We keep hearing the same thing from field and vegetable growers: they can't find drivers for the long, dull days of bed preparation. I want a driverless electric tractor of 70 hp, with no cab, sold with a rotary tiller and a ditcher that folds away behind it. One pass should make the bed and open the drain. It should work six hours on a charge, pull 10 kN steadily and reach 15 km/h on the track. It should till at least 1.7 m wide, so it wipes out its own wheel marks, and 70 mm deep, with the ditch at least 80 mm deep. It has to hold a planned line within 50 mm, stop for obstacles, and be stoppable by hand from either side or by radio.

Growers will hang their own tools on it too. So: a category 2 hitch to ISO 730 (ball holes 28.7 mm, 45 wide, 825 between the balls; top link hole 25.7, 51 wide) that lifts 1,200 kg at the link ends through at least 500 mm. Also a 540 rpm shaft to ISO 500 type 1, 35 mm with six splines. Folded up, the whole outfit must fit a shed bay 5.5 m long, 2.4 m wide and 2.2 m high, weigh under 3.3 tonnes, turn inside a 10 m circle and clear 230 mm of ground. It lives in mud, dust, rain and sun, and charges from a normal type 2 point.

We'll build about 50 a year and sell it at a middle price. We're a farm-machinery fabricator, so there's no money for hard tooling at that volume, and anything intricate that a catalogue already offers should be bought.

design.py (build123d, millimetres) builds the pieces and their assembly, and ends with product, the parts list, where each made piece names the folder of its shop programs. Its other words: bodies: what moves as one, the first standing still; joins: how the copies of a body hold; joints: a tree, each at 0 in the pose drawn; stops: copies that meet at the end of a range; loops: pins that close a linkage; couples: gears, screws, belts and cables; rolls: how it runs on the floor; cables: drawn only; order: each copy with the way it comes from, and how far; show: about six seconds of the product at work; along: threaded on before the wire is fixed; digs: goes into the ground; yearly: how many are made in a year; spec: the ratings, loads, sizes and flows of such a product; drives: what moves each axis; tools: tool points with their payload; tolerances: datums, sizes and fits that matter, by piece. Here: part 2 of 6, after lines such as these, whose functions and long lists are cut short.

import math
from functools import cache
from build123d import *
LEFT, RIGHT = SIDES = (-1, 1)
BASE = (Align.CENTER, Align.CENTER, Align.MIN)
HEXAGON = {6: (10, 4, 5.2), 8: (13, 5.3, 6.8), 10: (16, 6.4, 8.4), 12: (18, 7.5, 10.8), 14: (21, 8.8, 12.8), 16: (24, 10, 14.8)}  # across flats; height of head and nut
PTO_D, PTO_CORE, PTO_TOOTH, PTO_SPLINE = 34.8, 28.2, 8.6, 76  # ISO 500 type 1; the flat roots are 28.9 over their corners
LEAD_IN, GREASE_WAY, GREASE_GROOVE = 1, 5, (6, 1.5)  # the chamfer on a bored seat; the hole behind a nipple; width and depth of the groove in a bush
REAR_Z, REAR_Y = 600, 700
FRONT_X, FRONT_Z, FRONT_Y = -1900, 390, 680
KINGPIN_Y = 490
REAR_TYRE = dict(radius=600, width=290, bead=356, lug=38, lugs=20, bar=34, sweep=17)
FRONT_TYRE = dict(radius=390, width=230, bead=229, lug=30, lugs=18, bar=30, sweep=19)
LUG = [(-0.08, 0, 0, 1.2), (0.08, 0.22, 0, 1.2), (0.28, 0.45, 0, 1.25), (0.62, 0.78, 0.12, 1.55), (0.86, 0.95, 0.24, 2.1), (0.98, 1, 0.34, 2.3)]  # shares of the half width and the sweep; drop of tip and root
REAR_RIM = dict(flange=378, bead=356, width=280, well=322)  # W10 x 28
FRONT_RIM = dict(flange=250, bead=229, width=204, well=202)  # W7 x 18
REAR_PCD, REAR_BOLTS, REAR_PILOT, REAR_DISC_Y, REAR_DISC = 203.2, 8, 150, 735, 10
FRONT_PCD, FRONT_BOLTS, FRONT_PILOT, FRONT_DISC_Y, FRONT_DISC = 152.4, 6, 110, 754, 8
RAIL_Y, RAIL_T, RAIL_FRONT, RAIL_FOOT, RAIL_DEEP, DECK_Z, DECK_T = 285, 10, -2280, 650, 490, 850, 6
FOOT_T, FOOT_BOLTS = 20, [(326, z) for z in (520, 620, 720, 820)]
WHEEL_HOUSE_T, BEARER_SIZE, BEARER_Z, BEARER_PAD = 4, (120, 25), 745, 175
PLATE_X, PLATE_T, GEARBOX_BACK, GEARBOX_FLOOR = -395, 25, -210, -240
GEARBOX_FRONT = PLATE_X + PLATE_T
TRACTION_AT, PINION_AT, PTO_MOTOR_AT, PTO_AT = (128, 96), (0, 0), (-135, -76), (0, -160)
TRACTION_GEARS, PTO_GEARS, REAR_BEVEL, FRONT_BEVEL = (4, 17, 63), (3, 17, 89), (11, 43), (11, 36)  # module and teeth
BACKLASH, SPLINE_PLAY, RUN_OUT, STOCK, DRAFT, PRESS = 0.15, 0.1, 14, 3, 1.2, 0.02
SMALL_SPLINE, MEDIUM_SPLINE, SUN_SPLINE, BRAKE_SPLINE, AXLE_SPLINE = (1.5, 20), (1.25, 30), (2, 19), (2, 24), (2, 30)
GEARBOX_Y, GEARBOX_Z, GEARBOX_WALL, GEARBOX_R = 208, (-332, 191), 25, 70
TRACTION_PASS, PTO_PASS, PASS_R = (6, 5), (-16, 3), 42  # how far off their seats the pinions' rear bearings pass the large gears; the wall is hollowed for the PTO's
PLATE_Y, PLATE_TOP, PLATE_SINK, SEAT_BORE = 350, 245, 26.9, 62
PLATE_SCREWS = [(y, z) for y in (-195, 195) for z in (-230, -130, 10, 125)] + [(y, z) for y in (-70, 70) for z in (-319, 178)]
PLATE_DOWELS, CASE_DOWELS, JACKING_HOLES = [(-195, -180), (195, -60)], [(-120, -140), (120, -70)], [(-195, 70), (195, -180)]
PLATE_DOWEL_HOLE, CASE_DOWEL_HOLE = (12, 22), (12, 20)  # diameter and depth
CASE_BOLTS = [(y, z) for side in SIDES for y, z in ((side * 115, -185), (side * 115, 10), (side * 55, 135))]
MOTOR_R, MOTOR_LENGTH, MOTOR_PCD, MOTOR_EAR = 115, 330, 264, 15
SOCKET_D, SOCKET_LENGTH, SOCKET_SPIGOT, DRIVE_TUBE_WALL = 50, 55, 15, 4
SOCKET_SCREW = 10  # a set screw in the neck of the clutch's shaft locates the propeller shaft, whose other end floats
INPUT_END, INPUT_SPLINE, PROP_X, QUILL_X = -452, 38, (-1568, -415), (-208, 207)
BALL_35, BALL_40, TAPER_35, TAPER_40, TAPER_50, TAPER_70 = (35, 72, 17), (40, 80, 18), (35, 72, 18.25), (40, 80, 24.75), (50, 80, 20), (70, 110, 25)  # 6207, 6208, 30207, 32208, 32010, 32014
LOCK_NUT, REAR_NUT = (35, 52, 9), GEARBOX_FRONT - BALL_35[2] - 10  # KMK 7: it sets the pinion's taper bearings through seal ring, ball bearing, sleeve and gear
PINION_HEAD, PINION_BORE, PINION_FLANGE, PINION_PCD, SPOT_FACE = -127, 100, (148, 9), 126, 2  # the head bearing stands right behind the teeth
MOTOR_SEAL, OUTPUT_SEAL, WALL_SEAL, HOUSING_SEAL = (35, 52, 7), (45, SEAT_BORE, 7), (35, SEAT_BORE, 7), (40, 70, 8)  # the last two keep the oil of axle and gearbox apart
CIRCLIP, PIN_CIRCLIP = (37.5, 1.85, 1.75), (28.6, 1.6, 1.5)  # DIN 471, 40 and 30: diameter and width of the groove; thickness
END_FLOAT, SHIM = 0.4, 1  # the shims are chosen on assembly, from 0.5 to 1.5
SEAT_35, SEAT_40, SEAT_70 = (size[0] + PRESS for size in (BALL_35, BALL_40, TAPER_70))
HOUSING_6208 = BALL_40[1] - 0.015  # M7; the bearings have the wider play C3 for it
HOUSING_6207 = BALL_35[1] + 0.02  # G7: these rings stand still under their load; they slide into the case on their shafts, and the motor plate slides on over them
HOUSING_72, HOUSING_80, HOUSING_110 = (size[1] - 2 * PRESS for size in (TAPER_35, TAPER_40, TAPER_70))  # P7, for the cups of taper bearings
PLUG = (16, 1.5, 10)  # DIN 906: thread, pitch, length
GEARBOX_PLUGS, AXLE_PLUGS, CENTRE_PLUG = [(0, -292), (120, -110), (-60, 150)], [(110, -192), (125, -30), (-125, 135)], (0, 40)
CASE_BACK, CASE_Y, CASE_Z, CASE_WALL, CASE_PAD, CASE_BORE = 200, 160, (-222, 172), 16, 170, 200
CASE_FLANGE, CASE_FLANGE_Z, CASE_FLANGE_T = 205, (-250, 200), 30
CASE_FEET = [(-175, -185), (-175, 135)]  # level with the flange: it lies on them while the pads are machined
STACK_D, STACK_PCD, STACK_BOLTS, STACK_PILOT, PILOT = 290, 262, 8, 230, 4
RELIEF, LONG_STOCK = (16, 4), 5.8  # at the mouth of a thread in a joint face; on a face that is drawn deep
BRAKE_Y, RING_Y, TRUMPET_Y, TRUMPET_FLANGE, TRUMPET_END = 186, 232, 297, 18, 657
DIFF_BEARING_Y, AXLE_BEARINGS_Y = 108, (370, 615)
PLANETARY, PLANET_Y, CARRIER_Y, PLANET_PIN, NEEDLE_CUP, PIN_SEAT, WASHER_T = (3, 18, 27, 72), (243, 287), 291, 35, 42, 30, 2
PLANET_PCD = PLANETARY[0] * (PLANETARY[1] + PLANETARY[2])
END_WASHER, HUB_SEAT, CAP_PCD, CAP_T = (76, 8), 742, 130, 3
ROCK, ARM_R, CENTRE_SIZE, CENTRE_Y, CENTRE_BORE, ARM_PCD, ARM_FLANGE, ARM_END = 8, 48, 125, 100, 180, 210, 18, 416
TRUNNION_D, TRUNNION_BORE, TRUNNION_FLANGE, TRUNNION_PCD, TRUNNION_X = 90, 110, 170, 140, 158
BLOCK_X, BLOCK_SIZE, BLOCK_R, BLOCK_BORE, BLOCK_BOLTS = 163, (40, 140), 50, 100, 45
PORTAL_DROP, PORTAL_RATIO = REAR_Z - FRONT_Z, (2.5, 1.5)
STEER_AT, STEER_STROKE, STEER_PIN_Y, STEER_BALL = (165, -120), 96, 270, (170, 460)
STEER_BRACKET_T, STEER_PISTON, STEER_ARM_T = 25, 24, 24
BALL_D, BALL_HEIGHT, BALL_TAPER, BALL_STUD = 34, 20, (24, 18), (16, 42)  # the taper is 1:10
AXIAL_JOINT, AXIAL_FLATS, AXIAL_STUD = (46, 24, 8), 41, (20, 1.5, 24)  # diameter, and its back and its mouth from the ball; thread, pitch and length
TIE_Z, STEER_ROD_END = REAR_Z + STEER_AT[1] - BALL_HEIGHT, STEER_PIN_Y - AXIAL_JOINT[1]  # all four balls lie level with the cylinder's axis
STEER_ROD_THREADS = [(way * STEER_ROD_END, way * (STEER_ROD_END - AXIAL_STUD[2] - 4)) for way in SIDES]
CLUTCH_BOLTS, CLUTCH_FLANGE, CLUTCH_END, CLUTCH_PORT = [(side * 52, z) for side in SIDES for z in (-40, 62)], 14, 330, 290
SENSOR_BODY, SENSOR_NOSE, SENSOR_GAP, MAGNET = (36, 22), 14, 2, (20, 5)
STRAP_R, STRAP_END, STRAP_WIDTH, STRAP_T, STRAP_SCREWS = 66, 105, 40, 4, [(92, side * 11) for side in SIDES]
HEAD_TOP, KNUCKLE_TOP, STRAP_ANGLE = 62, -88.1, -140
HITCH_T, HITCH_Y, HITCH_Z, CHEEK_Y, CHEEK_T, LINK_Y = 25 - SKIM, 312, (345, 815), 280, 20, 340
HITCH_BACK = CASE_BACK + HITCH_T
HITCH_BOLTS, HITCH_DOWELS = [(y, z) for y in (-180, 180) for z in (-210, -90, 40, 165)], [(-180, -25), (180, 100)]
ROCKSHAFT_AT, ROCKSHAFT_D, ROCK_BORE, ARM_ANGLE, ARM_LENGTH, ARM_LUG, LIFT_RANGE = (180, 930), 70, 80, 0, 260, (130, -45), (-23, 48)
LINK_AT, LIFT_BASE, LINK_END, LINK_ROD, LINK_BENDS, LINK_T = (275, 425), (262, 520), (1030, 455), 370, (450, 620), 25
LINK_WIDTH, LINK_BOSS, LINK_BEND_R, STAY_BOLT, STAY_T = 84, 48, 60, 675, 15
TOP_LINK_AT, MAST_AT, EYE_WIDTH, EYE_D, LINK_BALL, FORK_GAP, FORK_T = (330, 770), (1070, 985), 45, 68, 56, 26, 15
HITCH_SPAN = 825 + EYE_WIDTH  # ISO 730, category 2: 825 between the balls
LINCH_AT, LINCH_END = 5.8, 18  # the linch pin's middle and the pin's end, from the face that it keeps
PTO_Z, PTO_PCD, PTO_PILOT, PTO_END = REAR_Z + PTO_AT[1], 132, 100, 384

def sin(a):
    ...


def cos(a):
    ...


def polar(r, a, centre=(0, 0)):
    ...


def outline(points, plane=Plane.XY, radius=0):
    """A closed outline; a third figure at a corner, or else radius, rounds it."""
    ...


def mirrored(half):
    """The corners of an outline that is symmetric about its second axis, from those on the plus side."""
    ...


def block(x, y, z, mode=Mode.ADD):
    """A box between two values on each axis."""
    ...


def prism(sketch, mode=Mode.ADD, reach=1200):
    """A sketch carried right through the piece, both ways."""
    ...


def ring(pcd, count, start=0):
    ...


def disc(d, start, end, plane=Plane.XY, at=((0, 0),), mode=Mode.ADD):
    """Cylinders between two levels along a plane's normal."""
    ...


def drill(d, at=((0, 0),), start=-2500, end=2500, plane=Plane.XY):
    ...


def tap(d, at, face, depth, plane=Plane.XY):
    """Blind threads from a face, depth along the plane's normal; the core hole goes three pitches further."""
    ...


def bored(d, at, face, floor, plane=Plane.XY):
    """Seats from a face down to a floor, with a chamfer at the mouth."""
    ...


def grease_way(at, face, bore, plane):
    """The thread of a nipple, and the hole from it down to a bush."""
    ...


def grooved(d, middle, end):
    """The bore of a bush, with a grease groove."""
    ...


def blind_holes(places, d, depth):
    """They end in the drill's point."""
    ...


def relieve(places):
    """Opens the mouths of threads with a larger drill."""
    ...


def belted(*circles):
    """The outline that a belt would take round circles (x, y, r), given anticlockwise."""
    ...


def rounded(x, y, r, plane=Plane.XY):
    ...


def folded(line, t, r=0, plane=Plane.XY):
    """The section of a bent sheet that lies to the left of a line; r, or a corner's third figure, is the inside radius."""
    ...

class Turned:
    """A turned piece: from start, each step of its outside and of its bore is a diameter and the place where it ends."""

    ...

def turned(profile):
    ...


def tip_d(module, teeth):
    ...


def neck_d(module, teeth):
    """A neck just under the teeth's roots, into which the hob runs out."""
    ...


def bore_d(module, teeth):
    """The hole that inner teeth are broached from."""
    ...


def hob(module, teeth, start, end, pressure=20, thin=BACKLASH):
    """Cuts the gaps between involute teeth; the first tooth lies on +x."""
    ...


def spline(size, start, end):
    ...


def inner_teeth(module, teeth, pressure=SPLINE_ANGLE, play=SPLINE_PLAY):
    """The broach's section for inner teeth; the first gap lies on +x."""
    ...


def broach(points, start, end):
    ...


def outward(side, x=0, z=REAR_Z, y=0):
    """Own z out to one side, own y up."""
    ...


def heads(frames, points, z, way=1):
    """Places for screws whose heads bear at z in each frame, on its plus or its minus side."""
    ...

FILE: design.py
# ---------------------------------------------------------------- wheels: their own z is the axle, and points outward
def tyre(radius, width, bead, lug, lugs, bar, sweep, rim_width):
    """A bias-ply drive tyre with two staggered rows of slanted lugs."""
    crown, half, foot, ply = radius - lug, width / 2, rim_width / 2 - 12, 14
    heel, belly, shoulder = (bead + 24, foot), ((crown + bead) / 2, half), (crown - 0.7 * lug, 0.84 * half)
    with BuildPart() as rubber:
        with BuildSketch(Plane.XZ):
            with BuildLine():
                for way in (1, -1):
                    ThreePointArc(*[(r, way * z) for r, z in (heel, belly, shoulder)])
                ThreePointArc(shoulder, (crown, 0), (shoulder[0], -shoulder[1]))
                Polyline(heel, (bead, foot), (bead, -foot), (heel[0], -foot))
            make_face()
        revolve(axis=Axis.Z)
        air = [(bead, foot - ply), (heel[0], foot - ply), (belly[0], half - ply), (shoulder[0] - ply, shoulder[1] - ply), (crown - ply - 8, 0.4 * half)]
        revolve(outline([*air, *[(r, -z) for r, z in air[::-1]]], Plane.XZ), Axis.Z, mode=Mode.SUBTRACT)
        for way in (1, -1):
            sections = []
            for across, along, tip, root in LUG:
                corners = [(radius - lug * drop, s * math.degrees((bar / 2 + lug * (drop - tip) / 4) / radius)) for s, drop in ((-1, root), (-1, tip), (1, tip), (1, root))]
                sections.append(Wire.make_polygon([(*polar(r, a + sweep * (along - 0.7)), way * half * across) for r, a in corners]))
            bar_lug = Solid.make_loft(sections, ruled=True)
            add([bar_lug.rotate(Axis.Z, (k + (way < 0) / 2) * 360 / lugs) for k in range(lugs)])
    return rubber.part


def make_rear_tyre():
    return tyre(**REAR_TYRE, rim_width=REAR_RIM["width"])


def make_front_tyre():
    return tyre(**FRONT_TYRE, rim_width=FRONT_RIM["width"])


def rim_section(flange, bead, width, well, t=5):
    half = width / 2
    outer = [(flange, half), (flange, half - 12), (bead, half - 12), (bead, half * 0.55), (well + t, half * 0.35)]
    inner = [(well, half * 0.35 + 3), (bead - t, half * 0.55 + 3), (bead - t, half - 5, 6), (flange - 7, half - 5), (flange - 6, half)]
    return outline([*outer, *[(p[0], -p[1], *p[2:]) for p in outer[::-1] + inner[::-1]], *inner], Plane.XZ)


def disc_section(line, t):
    """A pressed disc of thickness t, from the line of its inner face."""
    return outline([*[(r, z, 12 * (0 < k < len(line) - 1)) for k, (r, z) in enumerate(line)], *[(r, z + t, 12 * (0 < k < len(line) - 1)) for k, (r, z) in enumerate(line)][::-1]], Plane.XZ)


def valve_stem(rim):
    with Locations(Rot(0, 0, -60) * Pos(rim["bead"] - 12, 0, rim["width"] * 0.22) * Rot(0, -25, 0)):
        Cylinder(5, 45, align=BASE)


def make_rear_wheel():
    face, well = REAR_DISC_Y - REAR_Y, REAR_RIM["well"]
    with BuildPart() as wheel:
        revolve(disc_section([(REAR_PILOT / 2 + 0.2, face), (135, face), (160, face + 22), (215, face + 22), (275, face - 14), (well + 3, face - 14)], REAR_DISC), Axis.Z)
        with BuildSketch() as lobes:
            RegularPolygon(well + 17, 6, rotation=90)
            fillet(lobes.vertices(), 85)
        extrude(amount=150, both=True, mode=Mode.INTERSECT)
        with PolarLocations(REAR_PCD / 2, REAR_BOLTS):
            Hole(8.75)
        with PolarLocations(188, 6, 30):
            Hole(11)
        revolve(rim_section(**REAR_RIM), Axis.Z)
        valve_stem(REAR_RIM)
    return wheel.part


def make_front_wheel():
    face, well = FRONT_DISC_Y - FRONT_Y, FRONT_RIM["well"]
    with BuildPart() as wheel:
        revolve(disc_section([(FRONT_PILOT / 2 + 0.2, face), (102, face), (122, face + 13), (160, face + 2), (well + 2, 14)], FRONT_DISC), Axis.Z)
        with PolarLocations(FRONT_PCD / 2, FRONT_BOLTS):
            Hole(7.75)
        revolve(rim_section(**FRONT_RIM), Axis.Z)
        valve_stem(FRONT_RIM)
    return wheel.part


# ---------------------------------------------------------------- gearbox: own z is the tractor's x
def motor_shaft_end():
    return [(tip_d(*SMALL_SPLINE), INPUT_END + INPUT_SPLINE), (neck_d(*SMALL_SPLINE), INPUT_END + INPUT_SPLINE + RUN_OUT), (SEAT_35, GEARBOX_FRONT)]


TRACTION_PINION = Turned(INPUT_END, [*motor_shaft_end(), (44, -305), (tip_d(*TRACTION_GEARS[:2]), -257), (44, GEARBOX_FLOOR), (SEAT_35, -223)], centres=True)
PTO_PINION = Turned(INPUT_END, [*motor_shaft_end(), (42, -360), (tip_d(*PTO_GEARS[:2]), -315), (42, GEARBOX_FLOOR), (SEAT_35, -223)], centres=True)
PTO_SHAFT = Turned(-387, [(SEAT_35, GEARBOX_FRONT), (neck_d(*MEDIUM_SPLINE), -358), (tip_d(*MEDIUM_SPLINE), -318), (neck_d(*MEDIUM_SPLINE), -304), (46, GEARBOX_FLOOR),
                          (SEAT_35, QUILL_X[0] - 0.5), (neck_d(*SMALL_SPLINE), -195), (tip_d(*SMALL_SPLINE), -157)], centres=True)
TRACTION_GEAR = Turned(-303, [(tip_d(*TRACTION_GEARS[::2]), -259), (52, GEARBOX_FLOOR)], [(bore_d(*MEDIUM_SPLINE), -255), (41, GEARBOX_FLOOR)])
PTO_GEAR = Turned(GEARBOX_FRONT, [(48, -358), (tip_d(*PTO_GEARS[::2]), -318), (56, -304)], [(bore_d(*MEDIUM_SPLINE), -304)])
PINION_SEAT = GEARBOX_FLOOR + SPOT_FACE
PINION_HOUSING = Turned(PINION_SEAT - PINION_FLANGE[1], [(PINION_FLANGE[0], PINION_SEAT), (PINION_BORE - 0.05, PINION_HEAD)],
                        [(HOUSING_80, GEARBOX_FLOOR + TAPER_40[2]), (HOUSING_SEAL[1], PINION_HEAD - TAPER_40[2]), (HOUSING_80, PINION_HEAD)])
SEAL_RING = Turned(REAR_NUT, [(OUTPUT_SEAL[0], GEARBOX_FRONT - BALL_35[2])], [(35.06, GEARBOX_FRONT - BALL_35[2])], edge=0.8)
PINION_SLEEVE = Turned(GEARBOX_FRONT, [(45, TRACTION_GEAR.start)], [(35.1, TRACTION_GEAR.start)], edge=0.5)
DRIVE_SOCKET = Turned(0, [(SOCKET_D, SOCKET_LENGTH - SOCKET_SPIGOT), (SOCKET_D - 2 * DRIVE_TUBE_WALL - 0.4, SOCKET_LENGTH)], [(bore_d(*SMALL_SPLINE), SOCKET_LENGTH)])


def gearbox_mouth(wall=0):
    return rounded((wall - GEARBOX_Y, GEARBOX_Y - wall), (GEARBOX_Z[0] + wall, GEARBOX_Z[1] - wall), GEARBOX_R - wall, Plane.XY.offset(GEARBOX_FRONT - STOCK))


def gearbox_shape():
    """Parted at its mouth."""
    with BuildPart() as shape:
        extrude(gearbox_mouth(), GEARBOX_BACK - GEARBOX_FRONT + 2 * STOCK, taper=DRAFT)
    return shape.part


def gearbox_core(prints=10):
    with BuildSketch(Plane.XY.offset(GEARBOX_FRONT - STOCK)) as hollow:
        with Locations(Pos(*PTO_MOTOR_AT) * Pos(*PTO_PASS)):
            Circle(PASS_R)
    with BuildPart() as core:
        for mouth in (gearbox_mouth(GEARBOX_WALL), hollow.sketch):
            with BuildPart() as room:
                extrude(mouth, GEARBOX_FLOOR - GEARBOX_FRONT + STOCK, taper=DRAFT)
                fillet(room.faces().sort_by(Axis.Z)[-1].edges(), 6)
                extrude(mouth, prints, dir=(0, 0, -1), taper=5)
    return core.part


def make_gearbox_case():
    with BuildPart() as case:
        add(gearbox_shape())
        add(gearbox_core(), mode=Mode.SUBTRACT)
        block((-400, 400), (-400, 400), (GEARBOX_FRONT, GEARBOX_BACK), Mode.INTERSECT)
        bored(HOUSING_6207, [TRACTION_AT, PTO_MOTOR_AT, PTO_AT], GEARBOX_FLOOR, GEARBOX_FLOOR + BALL_35[2])
        drill(SEAT_BORE, [TRACTION_AT, PTO_MOTOR_AT], GEARBOX_FLOOR, GEARBOX_FLOOR + BALL_35[2] + 2)
        drill(SEAT_BORE, [PTO_AT])
        drill(PINION_FLANGE[0] + 2, [PINION_AT], GEARBOX_FLOOR, PINION_SEAT)
        bored(PINION_BORE, [PINION_AT], PINION_SEAT, GEARBOX_BACK)
        drill(10, pinion_bolts())
        drill(17.5, CASE_BOLTS)
        drill(12, CASE_DOWELS)
        blind_holes(heads(Location(), PLATE_DOWELS, GEARBOX_FRONT, -1), *PLATE_DOWEL_HOLE)
        tap(12, PLATE_SCREWS, GEARBOX_FRONT, 25)
    return case.part


def pinion_bolts():
    return ring(PINION_PCD, 6)


def make_pinion_housing():
    """Holds both cups of the pinion in line, and centres the gearbox case on the axle case."""
    with BuildPart() as housing:
        revolve(PINION_HOUSING.section(), Axis.Z)
        drill(11, pinion_bolts())
    return housing.part


def make_seal_ring():
    return turned(SEAL_RING)


def motor_bolts():
    return [polar(MOTOR_PCD / 2, a, at) for at in (TRACTION_AT, PTO_MOTOR_AT) for a in range(0, 360, 90)]


def foot_bolts():
    return [(side * y, z - REAR_Z) for side in SIDES for y, z in FOOT_BOLTS]


def motor_plate_outline():
    return outline(mirrored([(GEARBOX_Y + 4, GEARBOX_Z[0] - 4, GEARBOX_R), (GEARBOX_Y + 4, -200, 60), (PLATE_Y, RAIL_DEEP - REAR_Z - 10, 20), (PLATE_Y, PLATE_TOP, 10)]))


def make_motor_plate():
    """Closes the gearbox, and carries both motors and the frame."""
    with BuildPart() as plate:
        extrude(motor_plate_outline(), PLATE_T)
        bored(HOUSING_6207, [TRACTION_AT, PTO_MOTOR_AT, PINION_AT, PTO_AT], PLATE_T, PLATE_T - BALL_35[2] - END_FLOAT)
        drill(SEAT_BORE, [TRACTION_AT, PTO_MOTOR_AT, PINION_AT])
        drill(SEAT_BORE, [PTO_AT], PLATE_T - BALL_35[2] - 2, PLATE_T)
        drill(12, motor_bolts() + PLATE_DOWELS + JACKING_HOLES)
        drill(16, foot_bolts())
        drill(PLUG[0], GEARBOX_PLUGS)
        with Locations(heads(Location(), PLATE_SCREWS, 0, -1)):
            CounterSinkHole(6.75, PLATE_SINK / 2, counter_sink_angle=90)
    return plate.part


def make_traction_pinion():
    with BuildPart() as shaft:
        revolve(TRACTION_PINION.section(), Axis.Z)
        spline(SMALL_SPLINE, *TRACTION_PINION.span(0))
        hob(*TRACTION_GEARS[:2], *TRACTION_PINION.span(4))
    return shaft.part


def make_pto_pinion():
    with BuildPart() as shaft:
        revolve(PTO_PINION.section(), Axis.Z)
        spline(SMALL_SPLINE, *PTO_PINION.span(0))
        hob(*PTO_GEARS[:2], *PTO_PINION.span(4))
    return shaft.part


def make_pto_shaft():
    with BuildPart() as shaft:
        revolve(PTO_SHAFT.section(), Axis.Z)
        spline(MEDIUM_SPLINE, *PTO_SHAFT.span(2))
        spline(SMALL_SPLINE, *PTO_SHAFT.span(7))
    return shaft.part


def make_traction_gear():
    with BuildPart() as gear:
        revolve(TRACTION_GEAR.section(), Axis.Z)
        hob(*TRACTION_GEARS[::2], *TRACTION_GEAR.span(0))
        broach(inner_teeth(*MEDIUM_SPLINE), TRACTION_GEAR.start, TRACTION_GEAR.end)
    return gear.part


def make_pto_gear():
    with BuildPart() as gear:
        revolve(PTO_GEAR.section(), Axis.Z)
        hob(*PTO_GEARS[::2], *PTO_GEAR.span(1))
        broach(inner_teeth(*MEDIUM_SPLINE), PTO_GEAR.start, PTO_GEAR.end)
    return gear.part


def make_drive_socket():
    with BuildPart() as socket:
        revolve(DRIVE_SOCKET.section(), Axis.Z)
        broach(inner_teeth(*SMALL_SPLINE), 0, SOCKET_LENGTH)
        drill(6, [(0, SOCKET_SCREW)], 0, SOCKET_D, Plane.YZ)
    return socket.part


def tube(d, wall, length):
    with BuildPart() as piece:
        disc(d, 0, length)
        drill(d - 2 * wall)
    return piece.part


def drive_tube(ends):
    return tube(SOCKET_D, DRIVE_TUBE_WALL, ends[1] - ends[0] - 2 * (SOCKET_LENGTH - SOCKET_SPIGOT))


def make_propeller_tube():
    return drive_tube(PROP_X)


def make_quill_tube():
    return drive_tube(QUILL_X)


def make_motor():
    """Water-cooled; resolver, spring brake and terminal box are at the far end, and its spigot holds the pinion's oil seal."""
    far = PLATE_X - MOTOR_LENGTH
    with BuildPart() as motor:
        revolve(Turned(far - 60, [(170, far), (2 * MOTOR_R, far + 30), (2 * MOTOR_R - 10, PLATE_X - 40), (2 * MOTOR_R, PLATE_X), (SEAT_BORE - 0.05, PLATE_X + 5)],
                       [(0, far + 20), (140.1, PLATE_X - 60), (50.1, PLATE_X + 4 - MOTOR_SEAL[2]), (MOTOR_SEAL[1], PLATE_X + 5)]).section(), Axis.Z)
        for a in range(0, 360, 90):
            extrude(Plane.XY.offset(PLATE_X - MOTOR_EAR) * Rot(0, 0, a) * belted((MOTOR_PCD / 2, 0, 14), (MOTOR_R - 15, 0, 26)), MOTOR_EAR)
        drill(13, ring(MOTOR_PCD, 4), PLATE_X - MOTOR_EAR - 1)
        disc(30, far - 80, far - 50, at=MOTOR_PLUGS)
    return motor.part


MOTOR_PLUGS = [(-45, 20), (0, 50), (45, 20), (0, -45)]  # power, resolver and brake, water in and out


def make_motor_rotor():
    floor, end = INPUT_END - 1, INPUT_END + INPUT_SPLINE + 2
    with BuildPart() as rotor:
        revolve(Turned(PLATE_X - MOTOR_LENGTH + 20.1, [(140, PLATE_X - 60.1), (50, end)], [(0, floor), (bore_d(*SMALL_SPLINE), end)], edge=2).section(), Axis.Z)
        broach(inner_teeth(*SMALL_SPLINE), floor, end)
    return rotor.part


def bevel_cone(teeth, near, far):
    """The pitch cone of a bevel pinion, between two distances from the crossing of the shafts."""
    return outline([(0, near), *[(abs(z) * teeth[0] / teeth[1] - 0.3, z) for z in (near, far)], (0, far)], Plane.XZ)


def make_rear_pinion():
    shank = Turned(-462, [(tip_d(*SMALL_SPLINE), -424), (neck_d(*SMALL_SPLINE), REAR_NUT - 13), (LOCK_NUT[0], REAR_NUT), (SEAT_35, GEARBOX_FRONT), (34.8, TRACTION_GEAR.start),
                          (tip_d(*MEDIUM_SPLINE), -254), (neck_d(*MEDIUM_SPLINE), -243), (SEAT_40, PINION_HEAD + SHIM), (50, -125)])
    with BuildPart() as pinion:
        revolve(shank.section(), Axis.Z)
        revolve(bevel_cone(REAR_BEVEL, -90, shank.end), Axis.Z)
        spline(SMALL_SPLINE, *shank.span(0))
        spline(MEDIUM_SPLINE, *shank.span(5))
    return pinion.part


def make_pinion_sleeve():
    return turned(PINION_SLEEVE)


def make_lock_nut():
    with BuildPart() as piece:
        revolve(Turned(0, [LOCK_NUT[1:]], [LOCK_NUT[::2]], edge=0.5).section(), Axis.Z)
        with PolarLocations(26, 4):
            Box(4, 5, 20, mode=Mode.SUBTRACT)
    return piece.part


# ---------------------------------------------------------------- rear axle: own z is the axle
BEARING_CARRIER = Turned(DIFF_BEARING_Y, [(140, 146), (CASE_BORE - 0.2, CASE_PAD), (STACK_D, BRAKE_Y)], [(HOUSING_110, DIFF_BEARING_Y + TAPER_70[2] + SHIM), (98, BRAKE_Y - PILOT), (STACK_PILOT + 0.1, BRAKE_Y)])
RING_GEAR = Turned(RING_Y, [(STACK_D, TRUMPET_Y)], [(STACK_PILOT + 0.1, RING_Y + PILOT), (bore_d(*PLANETARY[::3]), TRUMPET_Y - PILOT), (STACK_PILOT + 0.1, TRUMPET_Y)])
SUN_SHAFT = Turned(30, [(tip_d(*SUN_SPLINE), 75), (neck_d(*SUN_SPLINE), 91), (42, 190), (tip_d(*BRAKE_SPLINE), 214), (42, 240), (tip_d(*PLANETARY[:2]), 290), (24, 298.5)], centres=True)
PLANET = Turned(PLANET_Y[0] + 0.2, [(tip_d(*PLANETARY[::2]), PLANET_Y[1] - 0.2)], [(NEEDLE_CUP - 2 * PRESS, PLANET_Y[1] - 0.2)])
CARRIER_BACK, PIN_FIT = CARRIER_Y + 30, PIN_SEAT + 0.07
PLANET_AXLE = Turned(PLANET_Y[0] - 6, [(50, PLANET_Y[0]), (PLANET_PIN - 0.03, CARRIER_Y), (PIN_FIT, CARRIER_BACK), (PIN_CIRCLIP[0], CARRIER_BACK + PIN_CIRCLIP[1]), (PIN_FIT, CARRIER_BACK + 5)])  # shoulder and circlip hold it both ways
PLANET_CARRIER = Turned(CARRIER_Y, [(186, CARRIER_BACK), (96, 340), (82, AXLE_BEARINGS_Y[0])], [(END_WASHER[0] + 4, 317), (bore_d(*AXLE_SPLINE), AXLE_BEARINGS_Y[0])])
HALF_SHAFT = Turned(318, [(tip_d(*AXLE_SPLINE), 352), (neck_d(*AXLE_SPLINE), AXLE_BEARINGS_Y[0]), (SEAT_70, AXLE_BEARINGS_Y[0] + TAPER_70[2] + SHIM), (78, AXLE_BEARINGS_Y[1]),
                          (SEAT_70, 682), (neck_d(*AXLE_SPLINE), 700), (tip_d(*AXLE_SPLINE), HUB_SEAT - 1)])
REAR_HUB = Turned(AXLE_BEARINGS_Y[1] + TAPER_70[2], [(82, 644), (90, 662), (120, REAR_DISC_Y - 20), (250, REAR_DISC_Y), (REAR_PILOT, 750)], [(SEAT_70 + 0.04, 686), (bore_d(*AXLE_SPLINE), HUB_SEAT), (110, 750)])
CASE_SIDE, CASE_END = Plane((0, 0, 0), x_dir=(1, 0, 0), z_dir=(0, -1, 0)), Plane.YZ


def drafted(sketch, half):
    """A sketch on the parting plane, drawn both ways."""
    for way in (1, -1):
        extrude(sketch, half, dir=sketch.faces()[0].normal_at() * way, taper=DRAFT)


def axle_case_core(prints=0):
    """The room in the rear axle case, with its three openings."""
    half = CASE_Y - CASE_WALL
    with BuildPart() as core:
        block((GEARBOX_BACK + 30, CASE_BACK + 20 + prints), (-half, half), (CASE_Z[0] + CASE_WALL + 2, CASE_Z[1] - CASE_WALL - 2))
        fillet(core.edges().filter_by_position(Axis.X, -400, CASE_BACK), 10)
        disc(CASE_BORE - 2 * STOCK - 2, -CASE_PAD - STOCK - prints, CASE_PAD + STOCK + prints, CASE_SIDE)
    return core.part


def axle_case_shape():
    """Parted on the tractor's middle plane."""
    with BuildPart() as shape:
        drafted(rounded((GEARBOX_BACK - LONG_STOCK, CASE_BACK), CASE_Z, 16, CASE_SIDE), CASE_Y)
        fillet(shape.edges().filter_by(lambda e: abs(e.center().Y) > CASE_Y - 0.1), 10)
        drafted(rounded((CASE_BACK - CASE_FLANGE_T - STOCK, CASE_BACK + LONG_STOCK), CASE_FLANGE_Z, 5, CASE_SIDE), CASE_FLANGE)
        for side in SIDES:
            with Locations(outward(side, z=0, y=CASE_Y - 1)):
                Cone(STACK_D / 2 + 6, STACK_D / 2 + 1, CASE_PAD + STOCK - CASE_Y + 1, align=BASE)
                with Locations([(-side * x, z) for x, z in CASE_FEET]):
                    Cone(15, 12, CASE_FLANGE - CASE_Y + 1, align=BASE)
    return shape.part


def make_axle_case():
    with BuildPart() as case:
        add(axle_case_shape())
        add(axle_case_core(), mode=Mode.SUBTRACT)
        block((GEARBOX_BACK, CASE_BACK), (-400, 400), (-400, 400), Mode.INTERSECT)
        for side in SIDES:
            pad = Plane(outward(side, z=0))
            drill(STACK_D + 20, start=CASE_PAD, end=CASE_PAD + 2 * STOCK, plane=pad)
            drill(12, stack_bolts(), CASE_Y - CASE_WALL - 10, CASE_PAD, pad)
            relieve(heads(pad.location, stack_bolts(), CASE_PAD))
        drill(CASE_BORE, plane=CASE_SIDE)
        inside = GEARBOX_BACK + 31
        bored(PINION_BORE, [PINION_AT], GEARBOX_BACK, inside + 10, CASE_END)
        for d, at in ((SEAT_BORE, [PTO_AT]), (16, CASE_BOLTS)):
            drill(d, at, GEARBOX_BACK, inside + 10, CASE_END)
        blind_holes(heads(CASE_END.location, CASE_DOWELS, GEARBOX_BACK, -1), *CASE_DOWEL_HOLE)
        drill(16, HITCH_BOLTS, CASE_BACK - CASE_FLANGE_T - 5, CASE_BACK, CASE_END)
        drill(12, HITCH_DOWELS, CASE_BACK - 20, CASE_BACK, CASE_END)
    return case.part


def stack_bolts():
    return ring(STACK_PCD, STACK_BOLTS, 180 / STACK_BOLTS)

def differential(teeth, crown, body, bearing, seat, gear):
    """The case with its crown wheel; gear is the diameter and the outer end of its side gears."""
    slope = teeth[0] / teeth[1]
    with BuildPart() as case:
        half = [(gear[2] / 2, seat + bearing[2]), ((bearing[0] + PRESS) / 2, seat + bearing[2]), ((bearing[0] + PRESS) / 2, seat), (bearing[0] / 2 + 4, seat), (body, 0.7 * seat)]
        room = [(gear[0] / 2 + 0.05, gear[1] + 0.1), (gear[2] / 2, gear[1] + 0.1)]
        inside = [*room[::-1], (room[0][0], 14.9), (0, 14.9)]
        revolve(outline([*half, *[(r, -z) for r, z in half[::-1] + inside], *inside[::-1]], Plane.XZ), Axis.Z)
        small = 0.72 * crown
        revolve(outline([(body - 2, small * slope + 0.4), (small, small * slope + 0.4), (crown, crown * slope + 0.4), (crown - 4, crown * slope + 14), (body - 2, crown * slope + 14)], Plane.XZ), Axis.Z)
    return case.part


def side_gear(d, end, size, floor):
    with BuildPart() as gear:
        revolve(Turned(15, [(d, end)], [(0, floor), (bore_d(*size), end)]).section(), Axis.Z)
        broach(inner_teeth(*size), floor, end)
    return gear.part


def make_rear_differential():
    return differential(REAR_BEVEL, 125, 82, TAPER_70, DIFF_BEARING_Y, (70, 72, 46))


def make_rear_side_gear():
    return side_gear(70, 72, SUN_SPLINE, SUN_SHAFT.start - 0.2)


def stack_member(profile):
    with BuildPart() as piece:
        revolve(profile.section(), Axis.Z)
        drill(13.5, stack_bolts())
    return piece.part


def make_bearing_carrier():
    return stack_member(BEARING_CARRIER)


def make_brake_housing():
    with BuildPart() as brake:
        add(stack_member(Turned(BRAKE_Y - PILOT, [(STACK_PILOT, BRAKE_Y), (STACK_D, RING_Y), (STACK_PILOT, RING_Y + PILOT)], [(100, 190.9), (200.1, 215.1), (100, 228), (205, RING_Y + PILOT)])))
        disc(18, STACK_D / 2 - 5, STACK_D / 2 + 16, Plane.ZX, [((BRAKE_Y + RING_Y) / 2, 0)])
    return brake.part


def make_brake_disc():
    with BuildPart() as pack:
        revolve(Turned(191, [(200, 215)], [(bore_d(*BRAKE_SPLINE), 215)]).section(), Axis.Z)
        broach(inner_teeth(*BRAKE_SPLINE), 191, 215)
    return pack.part


def ring_teeth():
    return inner_teeth(*PLANETARY[::3], 20, BACKLASH)


def make_ring_gear():
    with BuildPart() as gear:
        add(stack_member(RING_GEAR))
        broach(ring_teeth(), RING_Y, TRUMPET_Y)
    return gear.part


def make_sun_shaft():
    with BuildPart() as shaft:
        revolve(SUN_SHAFT.section(), Axis.Z)
        spline(SUN_SPLINE, *SUN_SHAFT.span(0))
        spline(BRAKE_SPLINE, *SUN_SHAFT.span(3))
        hob(*PLANETARY[:2], *SUN_SHAFT.span(5))
    return shaft.part


def make_planet():
    with BuildPart() as gear:
        revolve(PLANET.section(), Axis.Z)
        hob(*PLANETARY[::2], *PLANET_Y)
    return gear.part


def make_needle_bearing():
    return turned(Turned(PLANET.start + 2, [(NEEDLE_CUP, PLANET.end - 2)], [(PLANET_PIN, PLANET.end - 2)], edge=0.5))


def make_planet_pin():
    return turned(PLANET_AXLE)


def washer(outer, hole, t):
    with BuildPart() as piece:
        disc(outer, 0, t)
        drill(hole)
    return piece.part


def make_thrust_washer():
    return washer(62, PLANET_PIN + 0.4, WASHER_T)


def make_end_washer():
    return washer(END_WASHER[0], 17.5, END_WASHER[1])


def make_planet_carrier():
    with BuildPart() as carrier:
        revolve(PLANET_CARRIER.section(), Axis.Z)
        bored(PIN_SEAT, ring(PLANET_PCD, 3), CARRIER_Y, PLANET_CARRIER.end)
        broach(inner_teeth(*AXLE_SPLINE), CARRIER_Y, PLANET_CARRIER.end)
    return carrier.part


def make_half_shaft():
    with BuildPart() as shaft:
        revolve(HALF_SHAFT.section(), Axis.Z)
        for k in (0, -1):
            spline(AXLE_SPLINE, *HALF_SHAFT.span(k))
        tap(16, [(0, 0)], HALF_SHAFT.start, 32)
        tap(16, [(0, 0)], HALF_SHAFT.end, -32)
    return shaft.part


def make_rear_hub():
    with BuildPart() as hub:
        revolve(REAR_HUB.section(), Axis.Z)
        drill(16, ring(REAR_PCD, REAR_BOLTS))
        tap(6, ring(CAP_PCD, 4), REAR_HUB.end, -12)
        broach(inner_teeth(*AXLE_SPLINE), REAR_HUB.start, REAR_HUB.end)
    return hub.part


def make_hub_cap():
    end = REAR_HUB.end
    with BuildPart() as cap:
        revolve(outline([(53, end - 7), (54.8, end - 7), (54.8, end), (74, end), (74, end + CAP_T), (57, end + CAP_T), (48, end + 42, 10), (0, end + 42), (0, end + 40), (46, end + 40, 8), (53, end + 10)], Plane.XZ), Axis.Z)
        drill(6.6, ring(CAP_PCD, 4))
    return cap.part


# A round casting is its outside and flanges, its core and what the lathe takes off, each as corners (r, z), but a flange as (r, start, end).
TRUMPET_FACE = TRUMPET_Y + TRUMPET_FLANGE
TRUMPET = dict(
    outside=[(126, TRUMPET_FACE), (116, TRUMPET_FACE + 8, 6), (116, 338, 20), (78, 385, 30), (66, 430, 60), (66, 585, 40), (73, 605, 20), (73, 620)],
    flanges=[(STACK_D / 2 + STOCK, TRUMPET_Y - PILOT - 2, TRUMPET_FACE + 2), (73, 615, TRUMPET_END + 2)],
    core=[(102, 328, 6), (64, 358, 10), (52, 366), (52, 385, 4), (46, 392), (46, 406), (54, 420, 10), (54, 590, 10), (46, 604), (46, 618), (52, 625, 4)],
    cuts={"spigot": [(96, TRUMPET_Y - PILOT), (STACK_PILOT / 2 - 1, TRUMPET_Y - PILOT), (STACK_PILOT / 2, TRUMPET_Y - PILOT + 1), (STACK_PILOT / 2, TRUMPET_Y), (STACK_D / 2 - 1, TRUMPET_Y), (STACK_D / 2, TRUMPET_Y + 1), (STACK_D / 2, TRUMPET_FACE + 6)],
          "inner seat": [(HOUSING_110 / 2, 355), (HOUSING_110 / 2, AXLE_BEARINGS_Y[0] + TAPER_70[2]), (44, AXLE_BEARINGS_Y[0] + TAPER_70[2])],
          "flange": [(121, TRUMPET_FACE + 8), (121, TRUMPET_FACE), (STACK_D / 2 + 2, TRUMPET_FACE)],
          "end": [(48, TRUMPET_END), (76, TRUMPET_END)],
          "outer seat": [(61, TRUMPET_END), (60, TRUMPET_END - 1), (60, 644), (HOUSING_110 / 2 + 1, 644), (HOUSING_110 / 2, 643), (HOUSING_110 / 2, AXLE_BEARINGS_Y[1]), (44, AXLE_BEARINGS_Y[1])]})


def round_casting(outside, flanges, **_):
    """The outside as it leaves the sand. It is parted through the axis, so the faces of its flanges have a draft each way."""
    with BuildPart() as casting:
        revolve(outline([(0, outside[0][1]), *outside, (0, outside[-1][1])], Plane.XZ), Axis.Z)
        for r, start, end in flanges:
            rise = (r + 1) * sin(DRAFT)
            with BuildPart():
                disc(2 * r, start - rise - 1, end + rise + 1)
                prism(outline(mirrored([(0, start - rise), (r + 1, start), (r + 1, end), (0, end + rise)]), Plane.XZ), Mode.INTERSECT)
    return casting.part


def round_core(flanges, core, prints=10, **_):
    start, end = flanges[0][1] - prints, flanges[-1][2] + prints
    with BuildPart() as sand:
        revolve(outline([(0, start), (core[0][0], start), *core, (core[-1][0], end), (0, end)], Plane.XZ), Axis.Z)
    return sand.part


def turn_off(cut, r, z):
    """Takes off all between a cut and the radius and level that are clear of the casting."""
    corners = [*cut, (r, cut[-1][1]), (r, z), (cut[0][0], z)]
    revolve(outline([p for k, p in enumerate(corners) if p != corners[k - 1]], Plane.XZ), Axis.Z, mode=Mode.SUBTRACT)


def make_trumpet():
    cuts = TRUMPET["cuts"]
    with BuildPart() as trumpet:
        add(round_casting(**TRUMPET))
        add(round_core(**TRUMPET), mode=Mode.SUBTRACT)
        for name, r, z in (("spigot", 160, 270), ("inner seat", 40, 350), ("flange", 160, TRUMPET_FACE + 8), ("end", 80, 680), ("outer seat", 40, 680)):
            turn_off(cuts[name], r, z)
        drill(13.5, stack_bolts())
    return trumpet.part


# ---------------------------------------------------------------- front axle: sizes run from the middle of the pivot
ARM_FACE = CENTRE_Y + ARM_FLANGE
FRONT_DIFF_BEARING_Y, FRONT_NUT, CENTRE_ROOM = 62, 183, (208, 140, 222)
FRONT_SHIM_Y = FRONT_DIFF_BEARING_Y + TAPER_50[2]
AXLE_ARM = dict(
    outside=[(94, ARM_FACE), (83, ARM_FACE + 8, 6), (78, 140, 20), (ARM_R, 205, 60), (ARM_R, ARM_END - ARM_FLANGE - 11, 8), (60, ARM_END - ARM_FLANGE)],
    flanges=[(CENTRE_BORE / 2 + STOCK, FRONT_DIFF_BEARING_Y - 2, CENTRE_Y), (120 + STOCK, CENTRE_Y - 2, ARM_FACE + 2), (85 + STOCK, ARM_END - ARM_FLANGE - 2, ARM_END + 2)],
    core=[(37, 74, 4), (34, 79), (34, 90), (68, 96, 6), (68, 132, 10), (37, 198, 40), (37, 400)],
    cuts={"spigot": [(32, FRONT_DIFF_BEARING_Y), (CENTRE_BORE / 2 - 1, FRONT_DIFF_BEARING_Y), (CENTRE_BORE / 2 - 0.03, FRONT_DIFF_BEARING_Y + 1), (CENTRE_BORE / 2 - 0.03, CENTRE_Y), (119, CENTRE_Y), (120, CENTRE_Y + 1), (120, ARM_FACE + 6)],
          "bearing seat": [(HOUSING_80 / 2 + 1, FRONT_DIFF_BEARING_Y), (HOUSING_80 / 2, FRONT_DIFF_BEARING_Y + 1), (HOUSING_80 / 2, FRONT_SHIM_Y + SHIM), (32, FRONT_SHIM_Y + SHIM)],
          "outer flange": [(58, ARM_END - ARM_FLANGE - 8), (58, ARM_END - ARM_FLANGE), (90, ARM_END - ARM_FLANGE)],
          "inner flange": [(91, ARM_FACE + 8), (91, ARM_FACE), (122, ARM_FACE)],
          "end": [(34, ARM_END), (84, ARM_END), (85, ARM_END - 1), (85, ARM_END - ARM_FLANGE - 6)],
          "pilot": [(41, ARM_END), (40.03, ARM_END - 1), (40.03, ARM_END - 6), (35, ARM_END - 6)]})
TRUNNION_OUTSIDE = [(TRUNNION_BORE - 0.05, CENTRE_SIZE), (TRUNNION_FLANGE, CENTRE_SIZE + 18), (118, TRUNNION_X), (TRUNNION_D - 0.12, 205)]
PINION_CARRIER = Turned(105, TRUNNION_OUTSIDE, [(HOUSING_72, 105 + TAPER_35[2]), (64, FRONT_NUT - TAPER_35[2]), (HOUSING_72, 205)])
TRUNNION = Turned(CENTRE_SIZE - 10, TRUNNION_OUTSIDE, [(0, 135), (60, 205)])
PIVOT_BUSH = Turned(TRUNNION_X + 0.3, [(120, BLOCK_X), (BLOCK_BORE + 0.06, BLOCK_X + BLOCK_SIZE[0])], grooved(TRUNNION_D, BLOCK_X + BLOCK_SIZE[0] / 2, BLOCK_X + BLOCK_SIZE[0]), edge=0.8)
FRONT_SHAFT = Turned(25, [(tip_d(*SMALL_SPLINE), 56), (neck_d(*SMALL_SPLINE), 70), (35, 408), (neck_d(*SMALL_SPLINE), 422), (tip_d(*SMALL_SPLINE), 460)], centres=True)


def arm_bolts():
    return ring(ARM_PCD, 8, 22.5)


def trunnion_bolts():
    return ring(TRUNNION_PCD, 4, 45)


def portal_bolts():
    return ring(TRUNNION_PCD, 6)


def centre_case_shape():
    with BuildPart() as shape:
        drafted(rounded((-CENTRE_SIZE - STOCK - 2, CENTRE_SIZE + STOCK + 2), (-CENTRE_SIZE, CENTRE_SIZE), 40, CASE_SIDE), CENTRE_Y + STOCK)
    return shape.part


def centre_case_core(prints=10):
    end = CENTRE_Y + STOCK + prints
    with BuildPart() as core:
        Box(*CENTRE_ROOM)
        fillet(core.edges().filter_by(Axis.Y), 28)
        fillet(core.faces().filter_by(Axis.Y).edges(), 4)
        disc(CENTRE_BORE - 2 * STOCK, -end, end, CASE_SIDE)
        disc(TRUNNION_BORE - 2 * STOCK, -CENTRE_SIZE - STOCK - 2 - prints, CENTRE_SIZE + STOCK + 2 + prints, CASE_END)
    return core.part


def make_centre_case():
    with BuildPart() as case:
        add(centre_case_shape())
        add(centre_case_core(), mode=Mode.SUBTRACT)
        block((-CENTRE_SIZE, CENTRE_SIZE), (-CENTRE_Y, CENTRE_Y), (-200, 200), Mode.INTERSECT)
        drill(CENTRE_BORE, plane=CASE_SIDE)
        drill(TRUNNION_BORE, plane=CASE_END)
        drill(12, arm_bolts(), plane=CASE_SIDE)
        drill(12, trunnion_bolts(), plane=CASE_END)
        drill(PLUG[0], [CENTRE_PLUG])
        for way in SIDES:
            relieve(heads(CASE_SIDE.location, arm_bolts(), way * CENTRE_Y, way) + heads(CASE_END.location, trunnion_bolts(), way * CENTRE_SIZE, way))
    return case.part


def make_axle_arm():
    cuts = AXLE_ARM["cuts"]
    with BuildPart() as arm:
        add(round_casting(**AXLE_ARM))
        add(round_core(**AXLE_ARM), mode=Mode.SUBTRACT)
        for name, r, z in (("spigot", 130, 40), ("bearing seat", 30, 40), ("outer flange", 95, ARM_END - ARM_FLANGE - 8), ("inner flange", 130, ARM_FACE + 8), ("end", 95, 440), ("pilot", 30, 440)):
            turn_off(cuts[name], r, z)
        drill(13.5, arm_bolts(), CENTRE_Y, ARM_FACE)
        drill(13.5, portal_bolts(), ARM_END - ARM_FLANGE, ARM_END)
    return arm.part


def trunnion(profile):
    with BuildPart() as piece:
        revolve(profile.section(), Axis.Z)
        drill(13.5, trunnion_bolts())
    return piece.part


def make_pinion_carrier():
    return trunnion(PINION_CARRIER)


def make_trunnion():
    with BuildPart() as piece:
        add(trunnion(TRUNNION))
        drill(PLUG[0])
    return piece.part


def bush(profile, plane):
    """With a hole into its grease groove, along the plane's normal."""
    middle = profile.bore[0][1] + GREASE_GROOVE[0] / 2
    with BuildPart() as piece:
        revolve(profile.section(), Axis.Z)
        drill(GREASE_WAY, start=0, end=100, plane=plane.moved(Pos(0, 0, middle)))
    return piece.part


def make_pivot_bush():
    return bush(PIVOT_BUSH, Plane.YZ)


def pivot_block_outline():
    half, top = BLOCK_SIZE[1] / 2, BEARER_Z - REAR_Z
    return outline(mirrored([(half, -half, BLOCK_R), (half, top)]))


def make_pivot_block():
    with BuildPart() as piece:
        extrude(pivot_block_outline(), BLOCK_SIZE[0])
        bored(BLOCK_BORE, [(0, 0)], 0, BLOCK_SIZE[0])
        drill(10, CLUTCH_BOLTS)
        grease_way((0, BLOCK_SIZE[0] / 2), BLOCK_SIZE[1] / 2, BLOCK_BORE / 2, Plane.YZ)
        tap(16, [(BLOCK_SIZE[0] / 2, side * BLOCK_BOLTS) for side in SIDES], BEARER_Z - REAR_Z, -32, Plane.ZX)
    return piece.part


def make_front_shaft():
    with BuildPart() as shaft:
        revolve(FRONT_SHAFT.section(), Axis.Z)
        for k in (0, -1):
            spline(SMALL_SPLINE, *FRONT_SHAFT.span(k))
    return shaft.part


def make_front_pinion():
    with BuildPart() as pinion:
        revolve(bevel_cone(FRONT_BEVEL, 61, 85), Axis.Z)
        revolve(Turned(85, [(44, PINION_CARRIER.start - SHIM), (SEAT_35, FRONT_NUT), (LOCK_NUT[0], FRONT_NUT + 11), (32, 206), (neck_d(*SMALL_SPLINE), 220), (tip_d(*SMALL_SPLINE), 258)]).section(), Axis.Z)
        spline(SMALL_SPLINE, 220, 258)
    return pinion.part


def make_clutch_housing():
    """Bolted to the rear pivot block. Oil frees the front drive in turns and on hard ground; a spring engages it again, as it is drawn."""
    face = BLOCK_X + BLOCK_SIZE[0]
    with BuildPart() as housing:
        extrude(rounded((-64, 64), (-58, 74), 14, Plane.XY.offset(face)), CLUTCH_FLANGE)
        revolve(Turned(face + 1, [(112, CLUTCH_END)], edge=4).section(), Axis.Z)
        disc(16, 50, 72, Plane.ZX, [(CLUTCH_PORT, 0)])
        for d, start, end in ((96, face, 208), (50.1, face, 262), (96.1, 261.9, 315.1), (40.1, 315, CLUTCH_END)):
            drill(d, start=start, end=end)
        drill(11, CLUTCH_BOLTS)
    return housing.part


def make_clutch_shaft():
    """Both halves of the clutch, engaged."""
    neck = PROP_X[0] - FRONT_X - 0.5
    shape = Turned(218, [(50, 262), (96, 315), (40, neck), (neck_d(*SMALL_SPLINE), neck + RUN_OUT), (tip_d(*SMALL_SPLINE), neck + RUN_OUT + INPUT_SPLINE)], [(bore_d(*SMALL_SPLINE), 259), (0, neck + RUN_OUT + INPUT_SPLINE)])
    with BuildPart() as shaft:
        revolve(shape.section(), Axis.Z)
        broach(inner_teeth(*SMALL_SPLINE), shape.start, 259)
        spline(SMALL_SPLINE, *shape.span(-1))
    return shaft.part


def make_front_differential():
    """Its crown wheel lies left of the pinion and the rear one right: the pinions point opposite ways, and both axles must turn alike."""
    return differential(FRONT_BEVEL, 85, 55, TAPER_50, FRONT_DIFF_BEARING_Y, (50, 55, 37))


def make_front_side_gear():
    return side_gear(50, 55, SMALL_SPLINE, FRONT_SHAFT.start - 0.2)


KINGPIN = Plane((0, 0, KINGPIN_Y), x_dir=(1, 0, 0), z_dir=(0, 1, 0))
PORTAL_HUB, STRAP_PAD = [(0, -PORTAL_DROP)], Plane(KINGPIN.offset(KNUCKLE_TOP).location * Rot(0, 0, STRAP_ANGLE))


def make_portal_head():
    with BuildPart() as head:
        revolve(Turned(ARM_END - 5, [(80, ARM_END), (170, ARM_END + 22), (110, KINGPIN_Y)]).section(), Axis.Z)
        disc(124, -88, HEAD_TOP, KINGPIN)
        disc(84, -175, -88, KINGPIN)
        drill(30.1, start=-200, end=20.1, plane=KINGPIN)
        drill(50.1, start=419.9, end=KINGPIN_Y)
        drill(37, start=400, end=KINGPIN_Y)
        drill(12, portal_bolts(), ARM_END, ARM_END + 22)
        drill(20, start=HEAD_TOP - 18, end=HEAD_TOP, plane=KINGPIN)
    return head.part


def make_portal_input():
    with BuildPart() as gear:
        revolve(Turned(420, [(50, KINGPIN_Y - 15.3)], [(bore_d(*SMALL_SPLINE), FRONT_SHAFT.end + 0.2), (0, KINGPIN_Y - 15.3)]).section(), Axis.Z)
        broach(inner_teeth(*SMALL_SPLINE), 420, FRONT_SHAFT.end + 0.2)
    return gear.part


def make_portal_shaft():
    with BuildPart() as shaft:
        disc(30, -PORTAL_DROP - 20, 20, KINGPIN)
    return shaft.part


def taper_seat(at, plane):
    """For a ball stud; the plane is the face that the ball stands over."""
    (d, depth), hole = BALL_TAPER, BALL_STUD[0] + 1
    seat = Solid.revolve(outline([(0, 0), (d / 2, 0), (d / 2 - depth / 20, -depth), (hole / 2, -depth), (hole / 2, -30), (0, -30)], Plane.XZ).face(), 360, Axis.Z)
    add([plane.location * Pos(*p) * seat for p in at], mode=Mode.SUBTRACT)


def knuckle(side):
    """The lower half of a portal end, with its steering arm; the left one has a pad for the magnet's arm."""
    ball, top = (-side * STEER_BALL[0], KINGPIN_Y - STEER_BALL[1]), TIE_Z - REAR_Z
    with BuildPart() as piece:
        disc(130, -PORTAL_DROP, KNUCKLE_TOP, KINGPIN)
        revolve(Pos(0, -PORTAL_DROP) * Turned(440, [(230, 600), (150, FRONT_DISC_Y - 26)], edge=8).section(), Axis((0, -PORTAL_DROP, 0), (0, 0, 1)))
        extrude(KINGPIN.offset(top - STEER_ARM_T) * belted((0, 0, 50), (*ball, 22)), STEER_ARM_T)
        if side == LEFT:
            extrude(rounded((50, STRAP_END), (-STRAP_WIDTH / 2, STRAP_WIDTH / 2), 4, STRAP_PAD), -18)
            drill(6, STRAP_SCREWS, -12, 0, STRAP_PAD)
        drill(84.1, start=-175.1, end=0, plane=KINGPIN)
        drill(30.1, start=-PORTAL_DROP - 20.1, end=0, plane=KINGPIN)
        drill(60.1, PORTAL_HUB, KINGPIN_Y, FRONT_DISC_Y)
        drill(90.1, PORTAL_HUB, 559.9, 590.1)
        taper_seat([ball], KINGPIN.offset(top))
    return piece.part


def make_left_knuckle():
    return knuckle(LEFT)


def make_right_knuckle():
    return knuckle(RIGHT)


def make_front_hub():
    with BuildPart() as hub:
        revolve(Turned(KINGPIN_Y + 15.3, [(60, 560), (90, 590), (60, FRONT_DISC_Y - 24), (190, FRONT_DISC_Y), (FRONT_PILOT, FRONT_DISC_Y + 28), (80, FRONT_DISC_Y + 40)], edge=2).section(), Axis.Z)
        drill(14, ring(FRONT_PCD, FRONT_BOLTS))
    return hub.part


def angle_sensor(thread):
    """Contactless; its lead leaves along own x. The steering's reads through its top, and the hitch's through its nose."""
    d, height = SENSOR_BODY
    with BuildPart() as sensor:
        revolve(Turned(-SENSOR_NOSE, [(thread, 0), (d, height)]).section(), Axis.Z)
        disc(12, d / 2 - 2, d / 2 + 12, Plane.YZ, [(0, height / 2)])
    return sensor.part


def make_magnet():
    return turned(Turned(0, [MAGNET], edge=0.5))


MAGNET_ARM = HEAD_TOP + SENSOR_BODY[1] + SENSOR_GAP + MAGNET[1] - KNUCKLE_TOP


def strap_line(height):
    return [(-STRAP_WIDTH / 2, height), (STRAP_R, height), (STRAP_R, 0), (STRAP_END, 0)]


def strap(height):
    """From its foot beside a joint, round the hub and over the joint's axis."""
    extrude(folded(strap_line(height), STRAP_T, STRAP_T, Plane.XZ), STRAP_WIDTH / 2, both=True)
    drill(6.6, STRAP_SCREWS)


def make_magnet_arm():
    """Turns with the left knuckle, and holds the magnet over the sensor on the portal head."""
    with BuildPart() as arm:
        strap(MAGNET_ARM)
    return arm.part


def make_steering_barrel():
    """Its ports open through the end walls, beyond the piston's travel."""
    half, end = ARM_FACE, STEER_STROKE + STEER_PISTON / 2
    ports = [(0, way * (end + 2)) for way in SIDES]
    with BuildPart() as barrel:
        revolve(Turned(-140, [(58, -half), (68, half), (58, 140)], [(32.06, -end), (55, end), (32.06, 140)], edge=0.5).section(), Axis.Z)
        disc(15, 30, 52, Plane.YZ, ports)
        drill(6, ports, 19, 52, Plane.YZ)
    return barrel.part


def make_steering_rod():
    with BuildPart() as rod:
        disc(32, -STEER_ROD_END, STEER_ROD_END)
        disc(54.94, -STEER_PISTON / 2, STEER_PISTON / 2)
        for start, end in STEER_ROD_THREADS:
            drill(AXIAL_STUD[0], start=start, end=end)
    return rod.part


def steering_bracket_bolts():
    return [polar(ARM_PCD / 2, a) for a in (22.5, -22.5, -67.5, -112.5)]


def make_steering_bracket():
    with BuildPart() as bracket:
        extrude(belted(*[(*p, 30) for p in steering_bracket_bolts()[::3]], (*STEER_AT, 50)), STEER_BRACKET_T)
        drill(186)
        drill(13.5, steering_bracket_bolts())
        drill(58.4, [STEER_AT])
    return bracket.part


def tie_ends(side):
    return (FRONT_X + STEER_AT[0], side * STEER_PIN_Y), (FRONT_X + STEER_BALL[0], side * STEER_BALL[1])


def make_tie_rod():
    """A ball pin and a sealed ball socket on a sleeve with right and left threads, which sets the toe and is locked by two nuts."""
    length = math.dist(*tie_ends(RIGHT))
    outer, axis = [(length, 0)], Plane.YZ.shift_origin((0, 0, BALL_HEIGHT))
    with BuildPart() as rod:
        disc(46, 6, 42, at=outer)
        disc(38, 1.5, 6, at=outer)
        disc(22, 0, length - 20, axis)
        with Locations(axis):
            Sphere(BALL_D / 2)
        for start, end, flats in ((52, 62, 32), (62, length - 62, 27), (length - 62, length - 52, 32)):
            extrude(outline(ring(flats / cos(30), 6), axis.offset(start)), end - start)
        drill(BALL_TAPER[0] + 1, outer, 0, BALL_HEIGHT)
        with Locations((length, 0, BALL_HEIGHT)):
            Sphere(BALL_D / 2 + 0.03, mode=Mode.SUBTRACT)
    return rod.part


def make_axial_joint():
    """A track rod's inner socket. It is screwed into the cylinder's rod and has its ball on that axis, so the steering force doesn't roll the rod."""
    (d, back, mouth), (thread, _, length) = AXIAL_JOINT, AXIAL_STUD
    with BuildPart() as joint:
        revolve(Turned(-back - length, [(thread, -back), (d, mouth)]).section(), Axis.Z)
        Sphere(BALL_D / 2 + 0.03, mode=Mode.SUBTRACT)
        for way in SIDES:
            block((way * AXIAL_FLATS / 2, way * d), (-d, d), (-back, -back / 2), Mode.SUBTRACT)
    return joint.part


def make_ball_stud():
    (d, depth), (thread, length) = BALL_TAPER, BALL_STUD
    foot = depth - 1
    with BuildPart() as stud:
        revolve(outline([(0, -length), (thread / 2, -length), (thread / 2, -foot), (d / 2 - foot / 20, -foot), (d / 2, 0), (d / 2 - 1, BALL_HEIGHT / 2), (0, BALL_HEIGHT / 2)], Plane.XZ), Axis.Z)
        with Locations((0, 0, BALL_HEIGHT)):
            Sphere(BALL_D / 2)
    return stud.part


# ---------------------------------------------------------------- hitch and power take-off
CHEEK_OUT = CHEEK_Y + CHEEK_T
ARM_Y = (LINK_Y - 12.5, LINK_Y + 12.5)
ROCK_SHOULDER, ROCK_END = ARM_Y[0] - 18, ARM_Y[1] - 1
ROCKSHAFT = Turned(-ROCK_END, [(tip_d(*AXLE_SPLINE), -ARM_Y[0]), (neck_d(*AXLE_SPLINE), -ROCK_SHOULDER), (ROCKSHAFT_D - 0.25, 5 - CHEEK_Y), (72, CHEEK_Y - 5), (ROCKSHAFT_D - 0.25, ROCK_SHOULDER), (neck_d(*AXLE_SPLINE), ARM_Y[0]), (tip_d(*AXLE_SPLINE), ROCK_END)])
ROCK_BUSH = Turned(CHEEK_Y - 4, [(ROCK_BORE + 0.08, CHEEK_OUT), (96, ROCK_SHOULDER - 0.5)], grooved(ROCKSHAFT_D, CHEEK_Y + CHEEK_T / 2, ROCK_SHOULDER - 0.5), edge=0.8)
ARM_SPACER = Turned(ROCK_SHOULDER, [(90, ARM_Y[0])], [(tip_d(*AXLE_SPLINE) + 0.3, ARM_Y[0])], edge=0.5)
STUD_END = LINK_Y + EYE_WIDTH / 2 + 0.5
HITCH_STUD = Turned(CHEEK_Y, [(39.6, CHEEK_OUT), (50, LINK_Y - EYE_WIDTH / 2 - 0.5), (28, STUD_END + LINCH_END)])
STAY_Y = HITCH_SPAN / 2 + LINK_T / 2
STAY_STUD = Turned(STAY_Y - 0.5 - FORK_T, [(28, STAY_Y + STAY_T + LINCH_END)], edge=1.5)
RAM_STUD = Turned(CHEEK_Y, [(49.6, CHEEK_OUT), (60, LINK_Y - EYE_WIDTH / 2 - 0.5), (45, STUD_END)])
SENSOR_BRACKET = ARM_Y[1] + END_WASHER[1] + HEXAGON[16][1] + MAGNET[1] + SENSOR_GAP + SENSOR_NOSE - STRAP_T - CHEEK_OUT
PTO_HOUSING = Turned(HITCH_BACK - 10, [(PTO_PILOT - 0.05, HITCH_BACK), (160, HITCH_BACK + 15), (105, 300)], [(HOUSING_6208, HITCH_BACK - 10 + BALL_40[2]), (70, 270), (HOUSING_6208, 300)])
PTO_STUB = Turned(154, [(tip_d(*SMALL_SPLINE), 190), (neck_d(*SMALL_SPLINE), QUILL_X[1] + 0.5), (SEAT_40, PTO_HOUSING.start - CIRCLIP[1]), (CIRCLIP[0], PTO_HOUSING.start), (SEAT_40, 288),
                       (50, PTO_END - PTO_SPLINE - 7), (PTO_D, PTO_END)], centres=True)  # circlip and collar hold it both ways on the housing's shoulder
PTO_GAP = (PTO_CORE / 2 - PTO_TOOTH) * sin(30) / cos(30)  # half the width of a root
